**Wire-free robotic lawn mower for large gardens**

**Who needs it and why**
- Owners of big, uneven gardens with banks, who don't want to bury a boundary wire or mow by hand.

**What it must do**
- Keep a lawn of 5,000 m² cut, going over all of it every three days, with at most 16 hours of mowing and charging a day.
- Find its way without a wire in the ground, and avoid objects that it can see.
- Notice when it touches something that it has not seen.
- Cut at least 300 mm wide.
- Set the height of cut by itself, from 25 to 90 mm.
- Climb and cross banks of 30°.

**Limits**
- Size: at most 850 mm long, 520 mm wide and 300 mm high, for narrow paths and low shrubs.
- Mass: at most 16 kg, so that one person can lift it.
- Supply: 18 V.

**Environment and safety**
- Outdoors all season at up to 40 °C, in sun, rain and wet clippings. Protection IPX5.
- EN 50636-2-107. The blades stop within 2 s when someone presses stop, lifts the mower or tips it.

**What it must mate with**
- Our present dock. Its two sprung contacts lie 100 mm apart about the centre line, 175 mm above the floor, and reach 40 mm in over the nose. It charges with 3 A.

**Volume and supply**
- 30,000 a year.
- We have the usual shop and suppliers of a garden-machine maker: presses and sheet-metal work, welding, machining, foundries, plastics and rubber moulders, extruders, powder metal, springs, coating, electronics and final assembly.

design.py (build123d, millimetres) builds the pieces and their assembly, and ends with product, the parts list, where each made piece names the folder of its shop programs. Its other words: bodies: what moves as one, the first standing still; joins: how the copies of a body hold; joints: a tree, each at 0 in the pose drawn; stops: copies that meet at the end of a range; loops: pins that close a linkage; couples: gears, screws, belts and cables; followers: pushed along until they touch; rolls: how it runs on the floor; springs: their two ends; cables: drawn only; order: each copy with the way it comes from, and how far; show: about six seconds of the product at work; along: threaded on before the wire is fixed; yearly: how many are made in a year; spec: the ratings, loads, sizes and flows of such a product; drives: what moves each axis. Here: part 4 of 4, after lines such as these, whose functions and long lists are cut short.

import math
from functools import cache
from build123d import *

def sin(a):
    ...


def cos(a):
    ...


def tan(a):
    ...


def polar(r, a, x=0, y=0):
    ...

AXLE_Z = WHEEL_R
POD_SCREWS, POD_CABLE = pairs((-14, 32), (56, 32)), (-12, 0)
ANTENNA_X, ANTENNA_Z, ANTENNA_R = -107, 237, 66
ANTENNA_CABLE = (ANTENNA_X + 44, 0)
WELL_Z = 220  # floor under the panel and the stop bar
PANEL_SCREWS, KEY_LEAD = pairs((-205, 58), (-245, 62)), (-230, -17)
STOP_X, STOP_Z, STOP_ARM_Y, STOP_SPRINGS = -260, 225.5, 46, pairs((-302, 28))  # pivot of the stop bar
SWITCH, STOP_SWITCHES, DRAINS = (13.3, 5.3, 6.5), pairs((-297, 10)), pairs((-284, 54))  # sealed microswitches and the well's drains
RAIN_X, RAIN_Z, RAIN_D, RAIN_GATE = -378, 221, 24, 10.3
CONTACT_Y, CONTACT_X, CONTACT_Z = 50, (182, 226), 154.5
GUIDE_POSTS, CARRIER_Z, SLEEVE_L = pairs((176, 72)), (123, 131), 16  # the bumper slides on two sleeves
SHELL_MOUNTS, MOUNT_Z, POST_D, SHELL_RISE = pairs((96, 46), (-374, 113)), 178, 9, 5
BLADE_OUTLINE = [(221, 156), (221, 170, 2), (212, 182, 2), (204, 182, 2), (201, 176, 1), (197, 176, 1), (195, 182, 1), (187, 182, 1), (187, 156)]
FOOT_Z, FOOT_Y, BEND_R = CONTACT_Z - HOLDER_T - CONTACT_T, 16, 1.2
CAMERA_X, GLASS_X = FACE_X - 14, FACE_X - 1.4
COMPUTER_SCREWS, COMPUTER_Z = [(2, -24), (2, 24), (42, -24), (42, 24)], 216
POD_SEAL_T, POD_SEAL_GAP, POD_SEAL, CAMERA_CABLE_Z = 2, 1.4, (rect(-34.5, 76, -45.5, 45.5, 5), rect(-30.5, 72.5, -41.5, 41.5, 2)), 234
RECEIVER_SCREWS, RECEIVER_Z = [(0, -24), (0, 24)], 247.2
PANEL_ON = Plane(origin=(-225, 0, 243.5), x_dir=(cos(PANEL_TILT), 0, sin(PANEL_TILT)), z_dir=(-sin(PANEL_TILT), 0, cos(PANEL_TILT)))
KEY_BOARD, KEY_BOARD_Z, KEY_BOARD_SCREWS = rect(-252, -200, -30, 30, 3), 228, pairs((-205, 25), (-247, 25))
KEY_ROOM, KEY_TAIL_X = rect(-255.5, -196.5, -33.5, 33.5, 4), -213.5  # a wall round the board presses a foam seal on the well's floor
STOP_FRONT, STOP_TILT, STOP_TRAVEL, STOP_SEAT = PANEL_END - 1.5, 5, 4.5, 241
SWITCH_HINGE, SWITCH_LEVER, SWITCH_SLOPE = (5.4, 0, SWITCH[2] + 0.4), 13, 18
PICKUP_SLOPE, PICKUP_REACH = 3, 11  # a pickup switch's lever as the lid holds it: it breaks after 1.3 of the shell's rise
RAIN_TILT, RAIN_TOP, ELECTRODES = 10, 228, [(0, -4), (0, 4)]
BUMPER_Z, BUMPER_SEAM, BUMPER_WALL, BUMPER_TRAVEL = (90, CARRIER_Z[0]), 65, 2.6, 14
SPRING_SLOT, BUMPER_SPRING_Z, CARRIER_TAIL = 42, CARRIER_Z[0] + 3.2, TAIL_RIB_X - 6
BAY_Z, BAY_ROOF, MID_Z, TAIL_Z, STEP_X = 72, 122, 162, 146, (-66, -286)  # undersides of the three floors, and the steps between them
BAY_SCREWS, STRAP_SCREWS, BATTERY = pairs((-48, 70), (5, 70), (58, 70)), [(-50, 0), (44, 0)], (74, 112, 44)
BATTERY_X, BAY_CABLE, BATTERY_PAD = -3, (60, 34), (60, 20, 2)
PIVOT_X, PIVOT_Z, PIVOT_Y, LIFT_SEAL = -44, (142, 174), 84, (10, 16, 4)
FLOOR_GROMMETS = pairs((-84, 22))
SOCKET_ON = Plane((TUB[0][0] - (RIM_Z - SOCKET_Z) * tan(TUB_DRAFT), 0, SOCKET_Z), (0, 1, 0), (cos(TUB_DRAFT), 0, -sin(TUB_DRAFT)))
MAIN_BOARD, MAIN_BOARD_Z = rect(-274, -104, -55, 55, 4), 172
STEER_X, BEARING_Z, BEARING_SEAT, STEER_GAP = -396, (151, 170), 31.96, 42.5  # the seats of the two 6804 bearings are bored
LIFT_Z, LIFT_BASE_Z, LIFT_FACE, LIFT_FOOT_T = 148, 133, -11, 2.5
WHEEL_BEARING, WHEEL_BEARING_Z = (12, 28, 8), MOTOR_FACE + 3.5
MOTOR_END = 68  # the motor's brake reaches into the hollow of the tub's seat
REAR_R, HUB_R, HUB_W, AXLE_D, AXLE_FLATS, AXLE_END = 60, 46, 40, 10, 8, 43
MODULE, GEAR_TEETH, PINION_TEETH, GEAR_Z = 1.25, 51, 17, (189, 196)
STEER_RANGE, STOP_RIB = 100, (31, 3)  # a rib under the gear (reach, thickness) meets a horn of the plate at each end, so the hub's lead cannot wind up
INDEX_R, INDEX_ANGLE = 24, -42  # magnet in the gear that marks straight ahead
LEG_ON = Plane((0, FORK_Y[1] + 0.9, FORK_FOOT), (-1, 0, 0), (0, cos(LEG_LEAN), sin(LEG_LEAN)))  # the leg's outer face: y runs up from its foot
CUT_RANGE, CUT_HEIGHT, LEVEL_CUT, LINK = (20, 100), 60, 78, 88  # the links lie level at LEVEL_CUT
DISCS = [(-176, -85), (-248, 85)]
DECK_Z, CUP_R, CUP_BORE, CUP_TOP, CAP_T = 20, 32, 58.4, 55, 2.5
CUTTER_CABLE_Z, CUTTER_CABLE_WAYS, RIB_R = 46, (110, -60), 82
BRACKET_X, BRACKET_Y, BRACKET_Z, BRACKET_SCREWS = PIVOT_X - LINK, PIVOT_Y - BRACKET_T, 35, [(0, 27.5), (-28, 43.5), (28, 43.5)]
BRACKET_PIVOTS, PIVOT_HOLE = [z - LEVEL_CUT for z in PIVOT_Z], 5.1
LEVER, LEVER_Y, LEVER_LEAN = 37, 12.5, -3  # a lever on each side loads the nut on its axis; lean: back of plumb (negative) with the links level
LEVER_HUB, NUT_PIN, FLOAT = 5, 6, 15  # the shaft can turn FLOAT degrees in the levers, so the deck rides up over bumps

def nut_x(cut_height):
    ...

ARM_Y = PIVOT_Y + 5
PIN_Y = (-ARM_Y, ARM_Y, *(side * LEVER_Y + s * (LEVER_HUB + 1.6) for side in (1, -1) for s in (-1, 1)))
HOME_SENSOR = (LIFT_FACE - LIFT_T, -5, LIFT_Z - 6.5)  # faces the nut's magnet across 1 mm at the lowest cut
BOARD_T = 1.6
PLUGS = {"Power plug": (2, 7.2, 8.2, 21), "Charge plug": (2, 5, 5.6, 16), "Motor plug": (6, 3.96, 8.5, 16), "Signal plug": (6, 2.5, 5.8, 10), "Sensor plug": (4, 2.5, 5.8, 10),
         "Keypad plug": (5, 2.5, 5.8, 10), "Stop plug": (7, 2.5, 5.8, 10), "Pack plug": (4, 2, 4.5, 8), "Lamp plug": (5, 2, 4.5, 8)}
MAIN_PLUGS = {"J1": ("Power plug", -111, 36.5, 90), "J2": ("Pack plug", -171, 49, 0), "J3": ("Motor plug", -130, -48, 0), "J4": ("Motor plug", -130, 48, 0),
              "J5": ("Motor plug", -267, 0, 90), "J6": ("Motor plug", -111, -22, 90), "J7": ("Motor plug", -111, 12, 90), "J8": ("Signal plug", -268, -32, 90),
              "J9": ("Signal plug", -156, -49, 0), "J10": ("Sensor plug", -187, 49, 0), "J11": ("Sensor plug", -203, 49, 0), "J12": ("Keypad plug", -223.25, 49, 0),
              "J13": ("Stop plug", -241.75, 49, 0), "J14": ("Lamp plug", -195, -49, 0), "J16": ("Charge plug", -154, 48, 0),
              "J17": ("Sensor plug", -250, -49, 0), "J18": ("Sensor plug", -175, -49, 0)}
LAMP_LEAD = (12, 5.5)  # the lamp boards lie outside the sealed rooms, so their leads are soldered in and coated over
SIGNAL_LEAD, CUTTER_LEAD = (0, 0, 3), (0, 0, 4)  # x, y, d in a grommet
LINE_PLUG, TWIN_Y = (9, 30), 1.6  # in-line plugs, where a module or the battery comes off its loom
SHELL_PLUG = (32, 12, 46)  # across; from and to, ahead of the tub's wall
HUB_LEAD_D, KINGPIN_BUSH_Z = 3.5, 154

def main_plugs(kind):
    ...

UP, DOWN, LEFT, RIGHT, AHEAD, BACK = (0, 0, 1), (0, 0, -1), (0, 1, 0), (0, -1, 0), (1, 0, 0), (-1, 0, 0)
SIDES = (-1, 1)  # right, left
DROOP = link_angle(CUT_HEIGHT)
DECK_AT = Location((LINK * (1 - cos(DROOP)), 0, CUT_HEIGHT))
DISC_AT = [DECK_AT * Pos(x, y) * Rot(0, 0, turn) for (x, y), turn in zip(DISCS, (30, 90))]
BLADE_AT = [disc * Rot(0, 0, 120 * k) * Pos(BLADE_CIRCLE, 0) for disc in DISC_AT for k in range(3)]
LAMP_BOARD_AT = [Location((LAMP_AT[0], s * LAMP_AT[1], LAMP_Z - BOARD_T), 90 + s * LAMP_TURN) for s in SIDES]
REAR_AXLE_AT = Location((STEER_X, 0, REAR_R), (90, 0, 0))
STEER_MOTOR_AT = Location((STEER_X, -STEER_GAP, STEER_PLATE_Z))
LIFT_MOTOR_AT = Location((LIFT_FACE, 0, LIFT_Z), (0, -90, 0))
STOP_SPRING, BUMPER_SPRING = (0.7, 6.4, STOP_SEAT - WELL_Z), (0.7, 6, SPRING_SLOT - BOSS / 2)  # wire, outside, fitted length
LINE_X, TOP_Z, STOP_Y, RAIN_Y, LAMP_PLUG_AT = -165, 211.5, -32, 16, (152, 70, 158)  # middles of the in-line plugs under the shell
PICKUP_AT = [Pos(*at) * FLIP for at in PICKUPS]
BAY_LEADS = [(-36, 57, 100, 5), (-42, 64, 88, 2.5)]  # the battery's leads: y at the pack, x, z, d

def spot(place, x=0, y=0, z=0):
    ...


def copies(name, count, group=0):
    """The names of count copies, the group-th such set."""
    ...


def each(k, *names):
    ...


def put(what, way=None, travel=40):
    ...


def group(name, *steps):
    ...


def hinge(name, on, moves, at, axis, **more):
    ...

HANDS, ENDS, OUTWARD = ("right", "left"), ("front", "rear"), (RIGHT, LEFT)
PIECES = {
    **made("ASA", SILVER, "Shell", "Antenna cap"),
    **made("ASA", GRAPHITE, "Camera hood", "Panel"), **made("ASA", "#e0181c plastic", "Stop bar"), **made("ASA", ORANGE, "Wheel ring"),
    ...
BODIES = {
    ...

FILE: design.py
    "shell": [*each(0, "Shell", "Nose pan", "Right lamp lens", "Left lamp lens", "Right scoop", "Left scoop", "Camera tray", "Camera housing", "Vision computer", "Pod seal",
                    "Camera face", "Stereo camera", "Camera hood", "Antenna ring", "Receiver", "Antenna seal", "Antenna cap", "Panel", "Panel seal", "Keypad", "Keypad board",
                    "Keypad grommet", "Rain sensor", "Right guard", "Left guard", "Tail guard"),
              *(copy for name in ("Pickup switch", "Twin plug", "Arch liner", "Lamp board", "Contact holder", "Charging contact", "Camera grommet", "Face screw", "Camera screw",
                                  "Lens glass", "Window glass", "Receiver screw", "Stop switch", "Stop spring", "Rain electrode", "Bumper spring", "Guide sleeve", "Guide washer",
                                  "Guide screw", "Comb", "Comb screw") for copy in copies(name, 2)),
              *(copy for name in ("Post sleeve", "Post washer", "Shell screw", "Nose pan screw", "Liner screw", "Lamp screw", "Contact screw", "Computer screw", "Pod screw",
                                  "Keypad board screw", "Panel screw") for copy in copies(name, 4)),
              *copies("Line plug", 3), *copies("Antenna screw", 3), *copies("Guard screw", 8)],
    **{f"{end} pickup lever": each(k, "Pickup switch lever") for k, end in enumerate(ENDS)},
    "bumper": [*each(0, "Bumper carrier", "Bumper centre", "Right bumper wing", "Left bumper wing"), *copies("Bumper screw", 6), *copies("Bumper magnet", 2)],
    "stop bar": ["Stop bar-1"],
    **{f"{hand} switch lever": each(k, "Stop switch lever") for k, hand in enumerate(HANDS)},
}

PLUG_COPIES = [name for kind in PLUGS for name in copies(kind, len(main_plugs(kind)))]
JOINS = [
    *([*each(k, *pair), how] for k in range(2) for *pair, how in (
        ("Wheel bearing outer", "Drive housing", "press"), ("Wheel bearing inner", "Wheel shaft", "press"), ("Wheel seal", "Drive housing", "press"),
        ("Tyre", "Wheel", "overmould"), ("Wheel", "Wheel hub", "overmould"), ("Disc hub", "Cutter shaft", "glue"))),  # glue on shafts: retaining compound
    *([f"{name}-{k + 1}", host, how] for k in range(2) for name, host, how in (
        ("Kingpin bearing outer", "Tub-1", "press"), ("Kingpin bearing inner", "Kingpin-1", "press"), ("Pivot insert", "Tub-1", "press"), ("Lift shaft seal", "Tub-1", "press"),
        ("Lens glass", "Camera face-1", "glue"), ("Window glass", "Camera face-1", "glue"), ("Rain electrode", "Rain sensor-1", "glue"),
        ("Bumper magnet", "Bumper carrier-1", "glue"), ("Stop switch", "Shell-1", "glue"), ("Pickup switch", "Shell-1", "glue"))),
    *([f"Wheel cap-{k + 1}", f"{hand.title()} wheel cover-1", "snap"] for k, hand in enumerate(HANDS)),
    *([f"{name}-1", "Shell-1", "glue"] for name in ("Left lamp lens", "Right lamp lens", "Left scoop", "Right scoop", "Camera tray", "Rain sensor", "Panel seal")),
    *([f"Blade insert-{k + 1}", f"Disc-{k // 3 + 1}", "press"] for k in range(6)),
    *([name, "Tub-1", "press"] for name in copies("Lid insert", 16) + copies("Battery lid insert", 6)),
    *([name, "Main board-1", "solder"] for name in PLUG_COPIES),
    *([pin, "Lift shaft-1", "press"] for pin in copies("Spring pin", len(PIN_Y))),
    *([*each(0, *pair), how] for *pair, how in (
        ("Kingpin seal", "Tub", "press"), ("Kingpin", "Fork", "press"), ("Kingpin bush", "Kingpin", "press"),
        ("Rear tyre", "Hub rotor", "glue"), ("Steering pinion", "Steering shaft", "glue"),
        ("Steering magnet", "Steering gear", "glue"), ("Circlip", "Kingpin", "snap"), ("Steering sensor", "Steering plate", "glue"), ("Lift sensor", "Lift bracket", "glue"),
        ("Lift magnet", "Lift nut", "glue"), ("Keypad", "Panel", "glue"),
        ("Battery pad", "Battery strap", "glue"), ("Pod seal", "Camera housing", "glue"))),
]

LIFT_TRAVEL = [round(nut_x(h) - nut_x(CUT_HEIGHT), 2) for h in CUT_RANGE]
LEVER_WAY = [sin(LEVER_LEAN - DROOP), 0, -cos(LEVER_LEAN - DROOP)]
STEER_RATIO = GEAR_TEETH / PINION_TEETH
JOINTS = [
    *(hinge(f"{hand} drive", "frame", f"{hand} wheel", (0, s * WHEEL_BEARING_Z, AXLE_Z), LEFT) for s, hand in zip(SIDES, HANDS)),
    hinge("steering", "frame", "fork", (STEER_X, 0, BEARING_Z[0]), UP, range=[-STEER_RANGE, STEER_RANGE]),
    hinge("steering pinion", "frame", "pinion", spot(STEER_MOTOR_AT), UP),
    hinge("rear drive", "fork", "rear wheel", spot(REAR_AXLE_AT), LEFT),
    {"name": "lift", "type": "slide", "on": "frame", "moves": "lift nut", "at": [nut_x(CUT_HEIGHT), 0, LIFT_Z], "axis": list(BACK), "range": [-v for v in LIFT_TRAVEL]},
    hinge("lift screw", "frame", "lift screw", spot(LIFT_MOTOR_AT), AHEAD),
    hinge("lift lever", "frame", "lift lever", (PIVOT_X, LEVER_Y, PIVOT_Z[1]), LEFT),
    hinge("second lever", "frame", "second lever", (PIVOT_X, -LEVER_Y, PIVOT_Z[1]), LEFT),
    hinge("float", "lift lever", "lift arms", (PIVOT_X, LEVER_Y, PIVOT_Z[1]), LEFT, range=[0, FLOAT]),
    hinge("deck", "lift arms", "deck", spot(DECK_AT, BRACKET_X, 0, BRACKET_PIVOTS[1]), LEFT),
    *(hinge(f"{hand} guide link", "frame", f"{hand} guide link", (PIVOT_X, s * ARM_Y, PIVOT_Z[0]), LEFT) for s, hand in zip(SIDES, HANDS)),
    *(hinge(f"{hand} cutter", "deck", f"{hand} disc", spot(place, z=DECK_Z + 10), UP) for place, hand in zip(DISC_AT, HANDS)),
    *(hinge(f"blade {k + 1}", f"{HANDS[k // 3]} disc", f"blade {k + 1}", spot(place), UP) for k, place in enumerate(BLADE_AT)),
    {"name": "pickup", "type": "slide", "on": "frame", "moves": "shell", "at": [sum(x for x, _ in SHELL_MOUNTS) / 4, 0, MOUNT_Z], "axis": list(UP), "range": [0, SHELL_RISE],
     "holds_by": "hand"},
    *(hinge(f"{end} pickup switch", "shell", f"{end} pickup lever", spot(place, *SWITCH_HINGE), RIGHT, range=[0, SWITCH_SLOPE - PICKUP_SLOPE]) for place, end in zip(PICKUP_AT, ENDS)),
    {"name": "bumper", "type": "slide", "on": "shell", "moves": "bumper", "at": [GUIDE_POSTS[0][0], 0, BUMPER_SPRING_Z], "axis": list(BACK), "range": [0, BUMPER_TRAVEL]},
    hinge("stop", "shell", "stop bar", (STOP_X, 0, STOP_Z), RIGHT, range=[0, STOP_TRAVEL]),
    *(hinge(f"{hand} switch", "shell", f"{hand} switch lever", spot(Pos(x, y, WELL_Z), *SWITCH_HINGE), RIGHT, range=[0, SWITCH_SLOPE - 1]) for (x, y), hand in zip(STOP_SWITCHES, HANDS)),
]

ORDER = [
    put("Tub-1"), put(copies("Lid insert", 16), UP), put(copies("Battery lid insert", 6), DOWN),
    *(put(each(k, "Pivot insert"), way) for k, way in enumerate(OUTWARD)), put(copies("Floor grommet", 2), UP),
    group("socket", put("Shell socket-1"), put("Socket gasket-1", SOCKET_ON.z_dir)),
    {"put": ["@socket"], "path": [[-30 * v for v in SOCKET_ON.z_dir], [0, 0, 50]]}, put("Socket nut-1", SOCKET_ON.z_dir),
    *(step for k, (out, inward) in enumerate(zip(OUTWARD, OUTWARD[::-1])) for step in (
        group(f"drive {k}", put(each(k, "Drive housing")), put(each(k, "Wheel bearing outer", "Wheel bearing inner"), out), put(each(k, "Wheel motor", "Wheel shaft"), inward, 150),
              *(put(copies(name, 4, k), out, 50) for name in ("Motor screw seal", "Motor screw washer", "Wheel motor screw")), put(each(k, "Wheel seal"), out, 50)),
        put(each(k, "Drive gasket"), out, 60), put(f"@drive {k}", out, 60), put(copies("Housing screw", 4, k), out, 150))),
    put(each(0, "Kingpin bearing outer", "Kingpin bearing inner"), DOWN), put("Kingpin seal-1", DOWN),
    group("hub", put(each(0, "Hub axle", "Hub rotor")), put("Rear tyre-1", LEFT, 70)),
    group("fork", put("Fork-1"), put("Kingpin-1", UP), put("Kingpin bush-1", UP, 60), put("@hub", DOWN, 90), put("Axle nut-1", RIGHT), put("Axle nut-2", LEFT),
          put("Lead cover-1", LEG_ON.z_dir), put(copies("Lead cover screw", 2), LEG_ON.z_dir)),
    put("Tail pan-1", DOWN, 50), put(copies("Tail pan screw", 3), DOWN, 50), put("@fork", DOWN, 100),  # a tube through the empty upper seat backs the lower bearing's inner ring
    put(each(1, "Kingpin bearing outer", "Kingpin bearing inner"), UP),  # pressed on both rings at once, with the fork's crown on the anvil
    group("steering drive", put(each(0, "Steering motor", "Steering shaft")), put("Steering plate-1", UP), put(copies("Steering motor screw", 4), UP), put("Steering pinion-1", UP),
          put("Steering sensor-1", UP)),
    put("@steering drive", UP, 60), put(copies("Steering plate screw", 3), UP),
    group("gear", put("Steering gear-1"), put("Steering magnet-1", DOWN)), put("@gear", UP), put("Circlip-1", UP),
    group("nut", put("Lift nut-1"), put("Lift magnet-1", AHEAD)),
    group("lift drive", put("Lift bracket-1"), put(each(0, "Lift motor", "Lift screw"), AHEAD, 70), put(copies("Lift motor screw", 2), BACK, 70), put("Lift sensor-1", BACK, 70),
          put("@nut", BACK, 50), put("Lift bearing-1", BACK)),
    put("@lift drive", UP, 80), put(copies("Lift bracket screw", 2) + copies("Lift bearing screw", 2), UP, 80), put(copies("Lift lever", 2), [-v for v in LEVER_WAY], 70),
    put("Lift shaft-1", LEFT, 200),
    *(put(each(k, name), way) for name in ("Lift shaft seal", "Lift arm", "Guide link", "Chassis pivot") for k, way in enumerate(OUTWARD)),
    put(copies("Spring pin", len(PIN_Y)), (-sin(-DROOP), 0, cos(DROOP))),
    group("deck", put("Deck-1"), *(put(each(k, "Cutter motor", "Cutter shaft"), UP, 50) for k in range(2)), put(copies("Cutter motor screw", 8), DOWN),
          put(copies("Motor cap", 2), UP), put(copies("Motor cap screw", 4), UP), put(copies("Disc hub", 2), DOWN), put(copies("Hub washer", 2), DOWN),
          put(copies("Hub screw", 2), DOWN), put(copies("Deck bracket", 2), UP), put(copies("Deck bracket screw", 6), UP)),
    put("@deck", DOWN, 110),
    *(step for k in range(2) for step in (put(copies("Deck pivot", 2, k), OUTWARD[k], 110),
                                          {"put": copies("Pivot nut", 2, k), "path": [[0, -10.5 * SIDES[k], 0], [-20, 0, 0], [0, 130 * SIDES[k], 0]]})),
    group("main board", put("Main board-1"), put(PLUG_COPIES, UP)), put("@main board", UP), put(copies("Main board screw", 6), UP),
    put("Tub gasket-1", UP), put("Tub lid-1", UP), put("Vent-1", UP), put(copies("Lid screw", 16), UP),
    group("face", put("Camera face-1"), put(copies("Lens glass", 2) + copies("Window glass", 2), AHEAD), put("Stereo camera-1", BACK), put(copies("Camera screw", 2), BACK)),
    group("pod", put("Camera housing-1"), put("Camera grommet-1", UP), {"put": ["Camera grommet-2"], "path": [[-12, 0, 0], [0, 0, 30]]}, put("Vision computer-1", UP),
          put(copies("Computer screw", 4), UP), put("Pod seal-1", UP), put("@face", AHEAD), put(copies("Face screw", 2), AHEAD)),
    group("antenna", put("Antenna ring-1"), put("Receiver-1", UP), put(copies("Receiver screw", 2), UP), put("Antenna seal-1", UP), put("Antenna cap-1", UP)),
    group("panel", put("Panel-1"), put("Keypad-1", UP), put("Keypad board-1", DOWN), put(copies("Keypad board screw", 4), DOWN)),
    group("rain sensor", put("Rain sensor-1"), put(copies("Rain electrode", 2), UP)),
    group("bumper", put("Bumper carrier-1"), put(copies("Bumper magnet", 2), UP), put(copies("Bumper spring", 2), DOWN),
          *(put(f"{name}-1", DOWN) for name in ("Bumper centre", "Right bumper wing", "Left bumper wing")), put(copies("Bumper screw", 6), UP)),
    group("shell", put("Shell-1"), put(["Right lamp lens-1", "Left lamp lens-1"], AHEAD, 130), put(["Right scoop-1", "Left scoop-1"], UP),
          put(copies("Lamp board", 2), DOWN), put(copies("Lamp screw", 4), DOWN), put(copies("Contact holder", 2), DOWN, 60), put(copies("Charging contact", 2), DOWN, 70),
          put(copies("Contact screw", 4), DOWN), put("Camera tray-1", UP), put("@pod", UP, 60), put("@antenna", UP), put(copies("Antenna screw", 3), DOWN),
          put("Camera hood-1", UP, 60), put(copies("Pod screw", 4), DOWN), *(put(each(k, "Stop switch", "Stop switch lever"), UP) for k in range(2)),
          put(copies("Stop spring", 2), UP), put("Stop bar-1", UP), put(each(0, "Keypad grommet", "Panel seal"), UP), put("@panel", UP), put(copies("Panel screw", 4), DOWN),
          put("@rain sensor", UP), put(copies("Arch liner", 2), DOWN, 160), put(copies("Liner screw", 4), DOWN, 130),
          *(put(each(k, "Pickup switch", "Pickup switch lever"), DOWN, 130) for k in range(2)), put(copies("Line plug", 3) + copies("Twin plug", 2), DOWN, 130)),
    put("@shell", UP, 150), *(put(copies(name, 4), DOWN, 80) for name in ("Post sleeve", "Post washer", "Shell screw")),
    {"put": ["Shell plug-1"], "path": [[12 * v for v in SOCKET_ON.z_dir], [0, 0, -90]]},  # through the open nose, before the bumper and the pan
    put("@bumper", DOWN), put(copies("Guide sleeve", 2), DOWN), put(copies("Guide washer", 2), DOWN), put(copies("Guide screw", 2), DOWN),
    put("Nose pan-1", DOWN, 110), put(copies("Nose pan screw", 4), DOWN, 110),
    put("Tail guard-1", BACK, 130), *(put(f"{hand.title()} guard-1", way, 50) for hand, way in zip(HANDS, OUTWARD)), put(copies("Guard screw", 8), DOWN),
    put(copies("Comb", 2), DOWN, 50), put(copies("Comb screw", 2), DOWN),
    *(step for k, (hand, out) in enumerate(zip(HANDS, OUTWARD)) for step in (
        group(f"{hand} wheel", put(each(k, "Wheel hub")), put(each(k, "Wheel"), out), {"put": each(k, "Tyre"), "in_place": "poured"},  # each is injected round the last
              put(each(k, "Wheel ring"), out), put(f"{hand.title()} wheel cover-1", out), put(copies("Cover screw", 5, k), OUTWARD[1 - k])),
        put(f"@{hand} wheel", out, 70), *(put(each(k, name), out) for name in ("Axle washer", "Axle screw", "Wheel cap")))),
    put("Battery-1", DOWN, 60), put(each(0, "Battery plug", "Battery data plug"), DOWN), group("strap", put("Battery strap-1"), put("Battery pad-1", UP)), put("@strap", DOWN),
    put(copies("Strap screw", 2), DOWN), put("Battery seal-1", DOWN), put("Battery lid-1", DOWN), put(copies("Battery lid screw", 6), DOWN),
    *(step for k, hand in enumerate(HANDS) for step in (
        group(f"{hand} disc", put(each(k, "Disc")), *(put(copies(name, 3, k), DOWN) for name in ("Blade insert", "Blade", "Blade screw"))),
        put(f"@{hand} disc", DOWN), put(copies("Disc screw", 3, k), DOWN))),
]


def cable(d, *runs, finish="black rubber"):
    """Each run is a body and the corners of the cable's way on it; between two runs the cable hangs free."""
    through = []
    for body, *corners in runs:
        p = [Vector(*corner) for corner in corners]
        ways = [(b - a).normalized() for a, b in zip(p, p[1:])]
        marks = [(p[0], ways[0])]
        for corner, u, v in zip(p[1:], ways, ways[1:]):
            leg = 3.4 * d * tan(u.get_angle(v) / 2)
            marks += [(corner - u * leg, u), (corner + v * leg, v)]
        through += [[body, [round(c, 2) for c in at], [round(c, 3) for c in way]] for at, way in [*marks, (p[-1], ways[-1])]]
    return {"d": d, "finish": finish, "through": through}


def plugged(whole, *at):
    """The two parts of a cable that meet in an in-line plug."""
    marks = whole["through"]
    k = min(range(len(marks) - 1), key=lambda i: math.dist(marks[i][1], at) + math.dist(at, marks[i + 1][1]) - math.dist(marks[i][1], marks[i + 1][1]))
    end = [marks[k][0], list(at), marks[k][2]]
    return [{**whole, "through": [*marks[:k + 1], end]}, {**whole, "through": [end, *marks[k + 1:]]}]


def to_plug(d, y, v, *way, finish="black rubber"):
    """A lead of the shell's loom: its way on the shell, then free to its place (y, v) in the back of the shell's plug."""
    return cable(d, ("shell", *way), ("frame", *(spot(SOCKET_ON.location, y, v, SHELL_PLUG[2] + k) for k in (2, 0))), finish=finish)


def over_lid(d, y, *way):
    """Forward under the camera's channel, and round into the plug in a loop that lets the plug come off and the shell rise."""
    return to_plug(d, y, -3, *way, (72, y, LANE_Z), (137, y, 184.5), (137, y, 175))


def from_tail(d, y, lane, *way):
    """Forward over the lid's dome at y, then down into a lane under the channel."""
    return over_lid(d, lane, *way, (-74, y, TOP_Z), (-48, lane, LANE_Z))


def from_socket(d, y, ref, dy):
    """From the back of the socket over the lift, and down into a plug of the main board."""
    start = spot(SOCKET_ON.location, y, 2, -9)
    return cable(d, ("frame", start, (50, y, start[2]), (0, y, 187), (-84, y, 187), (-100, y, LOOM_Z), *plug_top(ref, 12, dy)))


def plug_top(ref, dx, dy=0):
    """The last two corners of a cable that comes over the main board and down into a plug."""
    kind, x, y, _ = MAIN_PLUGS[ref]
    return (x + dx, y + dy, LOOM_Z), (x, y, MAIN_BOARD_Z + BOARD_T + PLUGS[kind][3])


def plug_side(ref, dx):
    """The last two corners of a cable that runs level into a plug."""
    kind, x, y, turn = MAIN_PLUGS[ref]
    pins, pitch, depth, height = PLUGS[kind]
    reach = math.copysign(depth / 2 if turn else (pins - 1) * pitch / 2 + 1.6, dx)
    z = MAIN_BOARD_Z + BOARD_T + min(height, PLUGS["Motor plug"][3]) - 2.6
    return (x + reach + dx, y, z), (x + reach, y, z)


def twin_lead(y, lane, *start):
    """One of two thin leads, through their in-line plug and on to the nose."""
    return plugged(from_tail(1.4, y, lane, *start, (-283, y, TOP_Z)), LINE_X, y, TOP_Z)


def lamp_lead(s, place):
    pads, (x, y, z) = spot(place, *LAMP_LEAD, BOARD_T), LAMP_PLUG_AT
    return plugged(to_plug(SIGNAL_LEAD[2], s * 7, -7, pads, (*pads[:2], 154.5), (x, s * 104, z), (x, s * 36, z)), x, s * y, z)


def pickup_end(k, way, y=0):
    """The last two corners of a lead that runs level into the end of a pickup switch."""
    return [spot(PICKUP_AT[k], way * (SWITCH[0] / 2 + reach), y, 2.5) for reach in (8, 0)]


def battery_cable(k, rise_y, high, *end):
    """Across the bay through its in-line plug, and up into the tub."""
    y, x, z, d = BAY_LEADS[k]
    return plugged(cable(d, ("frame", (PACK_X, y, z), (x, y, z), (x, rise_y, z), (x, rise_y, high), *end)), x, 0, z)


def cutter_cable(k, ref):
    (x, y), way, (gx, gy) = DISCS[k], CUTTER_CABLE_WAYS[k], FLOOR_GROMMETS[k]
    end = plug_side(ref, 4)[1]
    return cable(CUTTER_LEAD[2], ("deck", *(spot(DECK_AT, *polar(r, way, x, y), CUTTER_CABLE_Z) for r in (27, 42))), ("frame", (gx, gy, MID_Z - 4), (gx, gy, end[2]), end))


LOOM_Z, LANE_Z = 196, 200
# Rails. BAT: 18 V from the pack through J1 (30 A) and the 20 A fuse: 6.5 A while mowing, 17 A with every motor at its rating, 29 A for a second at their peaks.
#   The nose contacts charge it with 3 A through J16, a diode, a shunt and switch Q6, so they are dead off the dock. The controller reads the contacts' voltage
#   and the current, and opens Q6 when the pack is full, frozen or hot.
#   SYS: BAT behind the main switch Q4, which the keypad's power key or the dock closes and the controller holds. Switched off, only its leakage is drawn
#   and the relay's coil has no feed. 5 V, 3 A from a step-down converter on SYS; 3.3 V, 0.3 A from 5 V for the controller and the tilt sensor.
#   DRIVE: 18 V from BAT through MOSFET Q2 and the 30 A relay K1 in series. The loop that feeds the coil and Q2's gate runs from SYS through a 0.2 A fuse, both stop
#   switches and both pickup switches (J13). K1 closes first, then Q2 ramps DRIVE up in 20 ms; when the loop opens, Q2 breaks the current before K1 drops and lays
#   DRIVE on a 1 ohm resistor. The controller reads DRIVE and tries Q2 and K1 singly before each start; after a stop it waits for a key, and a tilt opens both.
# On DRIVE, each behind its own fuse: wheel motors (J3, J4, 4 A slow), hub motor (J5, 3 A slow) and cutter motors (J6, J7, 5 A slow). Their power cores are 0.5 mm2,
#   the hub's 0.34. They carry their own drivers and take speed, direction and tacho lines and 5 V, on which the drivers short the windings once DRIVE is off:
#   the discs stop within 2 s, and the wheels are braked. The wheels' drivers hold their spring-applied brakes open
#   with 3 W each from DRIVE, so these close when it is off. Steering motor (J8, limited to 1.5 A) and lift motor (J9, 0.4 A) have a DRV8871 each behind a 2 A fuse,
#   and their encoders share the plug.
# On 5 V: vision computer with the camera (J10), receiver (J11), lamps with the bumper's Hall switches (J14), steering index (J17) and the home sensor of the
#   height of cut (J18). On 3.3 V: keypad (J12), on a bus and a fuse of its own. The rain electrodes (J13) and the pack's thermistor and data line (J2) go to the controller.
# No lead passes the tub's lid: all of the shell's meet in one sealed plug in the nose. Leads are threaded through their grommets before their contacts go into the plugs.
# A cable of several cores is drawn as one, and the lamp and keypad boards have a conformal coat that isn't drawn
PACK_X = BATTERY_X + BATTERY[0] / 2
CABLES = [
    *battery_cable(0, 33, 187, (-40, 33, 187), *plug_side("J1", 30)),
    *battery_cable(1, 37, 181, (-80, 27, 181), (-100, 25, LOOM_Z), *plug_top("J2", 14, -8)),
    *(cable(5, ("frame", (0, s * MOTOR_END, 134), (0, s * 45, 134), (0, s * 45, 187), *plug_side(ref, 30))) for s, ref in zip(SIDES, ("J3", "J4"))),
    # the hub's lead lies free for 300 mm above the kingpin's bush, in a bow that takes up the steering's twist
    cable(HUB_LEAD_D, ("fork", *((STEER_X, y, z) for y, z in ((AXLE_END + 0.3, REAR_R), (AXLE_END + 0.3, 76), (32.3, 105), (32.2, 139), (0, 138), (0, KINGPIN_BUSH_Z + 9)))),
          ("frame", (STEER_X, 0, 190), (STEER_X, 0, 206), (STEER_X + 32, 0, 206), (STEER_X + 56, 6, 187), (-334, 80, 187), (-302, 80, 187), *plug_side("J5", -26))),
    cutter_cable(0, "J6"), cutter_cable(1, "J7"),
    cable(3, ("frame", (STEER_X + 95, -STEER_GAP, 169), (STEER_X + 102, -STEER_GAP, 169), *plug_side("J8", -8))),
    cable(2, ("frame", (*polar(INDEX_R + 13, INDEX_ANGLE, STEER_X), 186.5), (-360, -22, 187), (-330, -24, 190), *plug_top("J17", -12, 6))),
    cable(3, ("frame", (LIFT_FACE + 62, 0, LIFT_Z), (65, 0, LIFT_Z), (65, -34, LIFT_Z), (-20, -34, 186), (-84, -36, 186), (-100, -37, LOOM_Z), *plug_top("J9", 12, 8))),
    cable(2, ("frame", (HOME_SENSOR[0] - 1.5, HOME_SENSOR[1] - 9, HOME_SENSOR[2]), (HOME_SENSOR[0] - 1.5, -26, HOME_SENSOR[2]), (-30, -29, 186), (-84, -31, 186), (-100, -32, LOOM_Z),
              *plug_top("J18", 12, 10))),
    *(from_socket(*lead) for lead in ((3, -10, "J14", 8), (3, -6, "J13", -10), (3, -2, "J12", -10), (3, 2, "J11", -10), (3, 6, "J10", -10), (3.5, 10, "J16", -6))),
    cable(SIGNAL_LEAD[2], ("shell", (CAMERA_X - BOARD_T, 0, CAMERA_CABLE_Z), (48, 0, CAMERA_CABLE_Z), (30, 0, COMPUTER_Z + 9))),
    over_lid(SIGNAL_LEAD[2], 0, (7, 0, 221), (*POD_CABLE, 221), (*POD_CABLE, 197.3), (20, 0, LANE_Z)),
    over_lid(SIGNAL_LEAD[2], 3.5, (ANTENNA_X + 30, 0, RECEIVER_Z + 0.8), (*ANTENNA_CABLE, RECEIVER_Z + 0.8), (ANTENNA_CABLE[0], 3.5, LANE_Z)),
    *plugged(from_tail(SIGNAL_LEAD[2], KEY_LEAD[1], -5, (*KEY_LEAD, KEY_BOARD_Z), (*KEY_LEAD, 207), (-195, KEY_LEAD[1], TOP_Z)), LINE_X, KEY_LEAD[1], TOP_Z),
    # the keypad's tail lies in a fold, long enough to be latched in its socket before the board goes in
    cable(0.3, ("shell", spot(PANEL_ON.location, 11.5), *((x, 0, z) for x, z in ((KEY_TAIL_X, 239), (-245, 237.5), (-245, 234.5), (-204, 234.5), (-204, 230.5), (KEY_TAIL_X - 2, 230.5)))),
          finish="white plastic"),
    *(part for s, (_, y) in zip(SIDES, ELECTRODES) for part in twin_lead(
        RAIN_Y + s * TWIN_Y, 9.2 + s * 0.8, (RAIN_X, y, RAIN_TOP - 9.2), (RAIN_X + 3, y, 214), (-340, RAIN_Y + s * TWIN_Y, 214))),
    *(part for s, (x, y) in zip(SIDES, STOP_SWITCHES) for part in twin_lead(STOP_Y + s * TWIN_Y, s * 0.8 - 9.2, (x + 3, y, WELL_Z), (x + 3, y, TOP_Z - 2))),
    cable(1.4, ("shell", *((x - 3, y, z) for (x, y), heights in zip(STOP_SWITCHES, ((WELL_Z, 214), (214, WELL_Z))) for z in heights))),
    over_lid(1.4, 11.8, *pickup_end(0, 1)[::-1]),
    cable(1.4, ("shell", *pickup_end(0, -1)[::-1], (-48, 24, LANE_Z), (-74, 24, 208), (-236, 24, 208), *pickup_end(1, 1, -1))),
    from_tail(1.4, 6.6, 6.6, *pickup_end(1, 1, 1)[::-1], (-236, 6.6, TOP_Z)),
    *(part for s, place in zip(SIDES, LAMP_BOARD_AT) for part in lamp_lead(s, place)),
    # the charging leads end in ring terminals under the contacts' screws, which aren't drawn
    *(to_plug(2.5, s * 2.5, -10.5, (BLADE_OUTLINE[-1][0], s * CONTACT_Y + 8, FOOT_Z), (168, s * CONTACT_Y + 8, FOOT_Z - 2), (158, s * 24, FOOT_Z), finish=colour)
      for s, colour in zip(SIDES, ("black rubber", "red rubber"))),
]

product = {
    "name": "Three-wheeled all-wheel-drive robotic lawn mower",
    "yearly": 30000,
    "pieces": PIECES,
    "bodies": BODIES,
    "joins": JOINS,
    "joints": JOINTS,
    "stops": [{"joint": "bumper", "at": 0, "between": ["Bumper carrier-1", "Guide sleeve-1"]}, {"joint": "bumper", "at": BUMPER_TRAVEL, "between": ["Bumper centre-1", "Nose pan-1"]}]
             + [{"joint": "float", "at": at, "between": ["Spring pin-3", "Lift lever-1"]} for at in (0, FLOAT)]
             + [{"joint": "steering", "at": s * STEER_RANGE, "between": ["Steering gear-1", "Steering plate-1"]} for s in SIDES]
             + [{"joint": "pickup", "at": 0, "between": ["Shell-1", "Tub-1"]}, {"joint": "pickup", "at": SHELL_RISE, "between": ["Post washer-1", "Tub-1"]}]
             + [{"joint": "stop", "at": at, "between": ["Stop bar-1", "Shell-1"]} for at in (0, STOP_TRAVEL)],
    "loops": [{"between": [f"{hand} guide link", "deck"], "at": spot(DECK_AT, BRACKET_X, s * ARM_Y, BRACKET_PIVOTS[0]), "axis": list(LEFT)} for s, hand in zip(SIDES, HANDS)]
             + [{"between": [lever, "lift nut"], "type": "slot", "at": [nut_x(CUT_HEIGHT), y, LIFT_Z], "axis": list(LEFT), "along": LEVER_WAY}
                for lever, y in (("lift lever", LEVER_Y), ("second lever", -LEVER_Y))],
    "couples": [{"follows": "steering pinion", "drive": "steering", "ratio": -STEER_RATIO, "between": ["Steering pinion-1", "Steering gear-1"]},
                {"follows": "lift screw", "drive": "lift", "ratio": 360, "between": ["Lift screw-1", "Lift nut-1"]}],
    "followers": [{"joint": "float", "between": ["Spring pin-3", "Lift lever-1"], "toward": -1},
                  *({"joint": f"{hand} switch", "between": [*each(k, "Stop switch lever"), "Stop bar-1"], "toward": -1} for k, hand in enumerate(HANDS)),
                  *({"joint": f"{end} pickup switch", "between": [*each(k, "Pickup switch lever"), "Tub lid-1"], "toward": 1} for k, end in enumerate(ENDS))],
    "springs": [*({"copy": f"Stop spring-{k + 1}", "from": ["shell", [x, y, WELL_Z]], "to": ["stop bar", [x, y, STOP_SEAT]]} for k, (x, y) in enumerate(STOP_SPRINGS)),
                *({"copy": f"Bumper spring-{k + 1}", "from": ["bumper", [x + SPRING_SLOT, y, BUMPER_SPRING_Z]], "to": ["shell", [x + SPRING_SLOT - BUMPER_SPRING[2], y, BUMPER_SPRING_Z]]}
                  for k, (x, y) in enumerate(GUIDE_POSTS))],
    "drives": [*({"joint": f"{hand} drive", "by": each(k, "Wheel motor", "Wheel shaft"), "rated": 4.5, "peak": 9, "speed": 300} for k, hand in enumerate(HANDS)),
               {"joint": "rear drive", "by": ["Hub axle-1", "Hub rotor-1"], "rated": 2.5, "peak": 5, "speed": 600},
               {"joint": "steering", "by": ["Steering motor-1", "Steering shaft-1"], "rated": 2.7, "peak": 5, "speed": 90},
               {"joint": "lift", "by": ["Lift motor-1", "Lift screw-1"], "rated": 300, "peak": 390, "speed": 1.6},
               *({"joint": f"{hand} cutter", "by": each(k, "Cutter motor", "Cutter shaft"), "rated": 0.2, "peak": 0.3, "speed": 18000} for k, hand in enumerate(HANDS))],
    "rolls": {"along": list(AHEAD), "wheels": [["right drive", "Tyre-1"], ["left drive", "Tyre-2"], ["rear drive", "Rear tyre-1"]]},
    "cables": CABLES,
    "order": ORDER,
    "show": [{"light": True, "move": {"lift": -LIFT_TRAVEL[1]}, "seconds": 0.8},
             {"move": {"lift": -8, "right cutter": 720, "left cutter": -720}, "seconds": 1},
             {"move": {"roll": 450, "right cutter": 3600, "left cutter": -3600}, "seconds": 2, "steady": True},
             {"move": {"steering": 80, "right cutter": 4680, "left cutter": -4680}, "seconds": 0.9},
             {"move": {"steering": 0, "right cutter": 5760, "left cutter": -5760}, "seconds": 0.9},
             {"move": {"roll": 700, "lift": 0, "right cutter": 7200, "left cutter": -7200}, "seconds": 1.2}],
    "spec": {"size": [728, 465, 266], "grams": 14000, "volts": 18, "ip": 55},
}
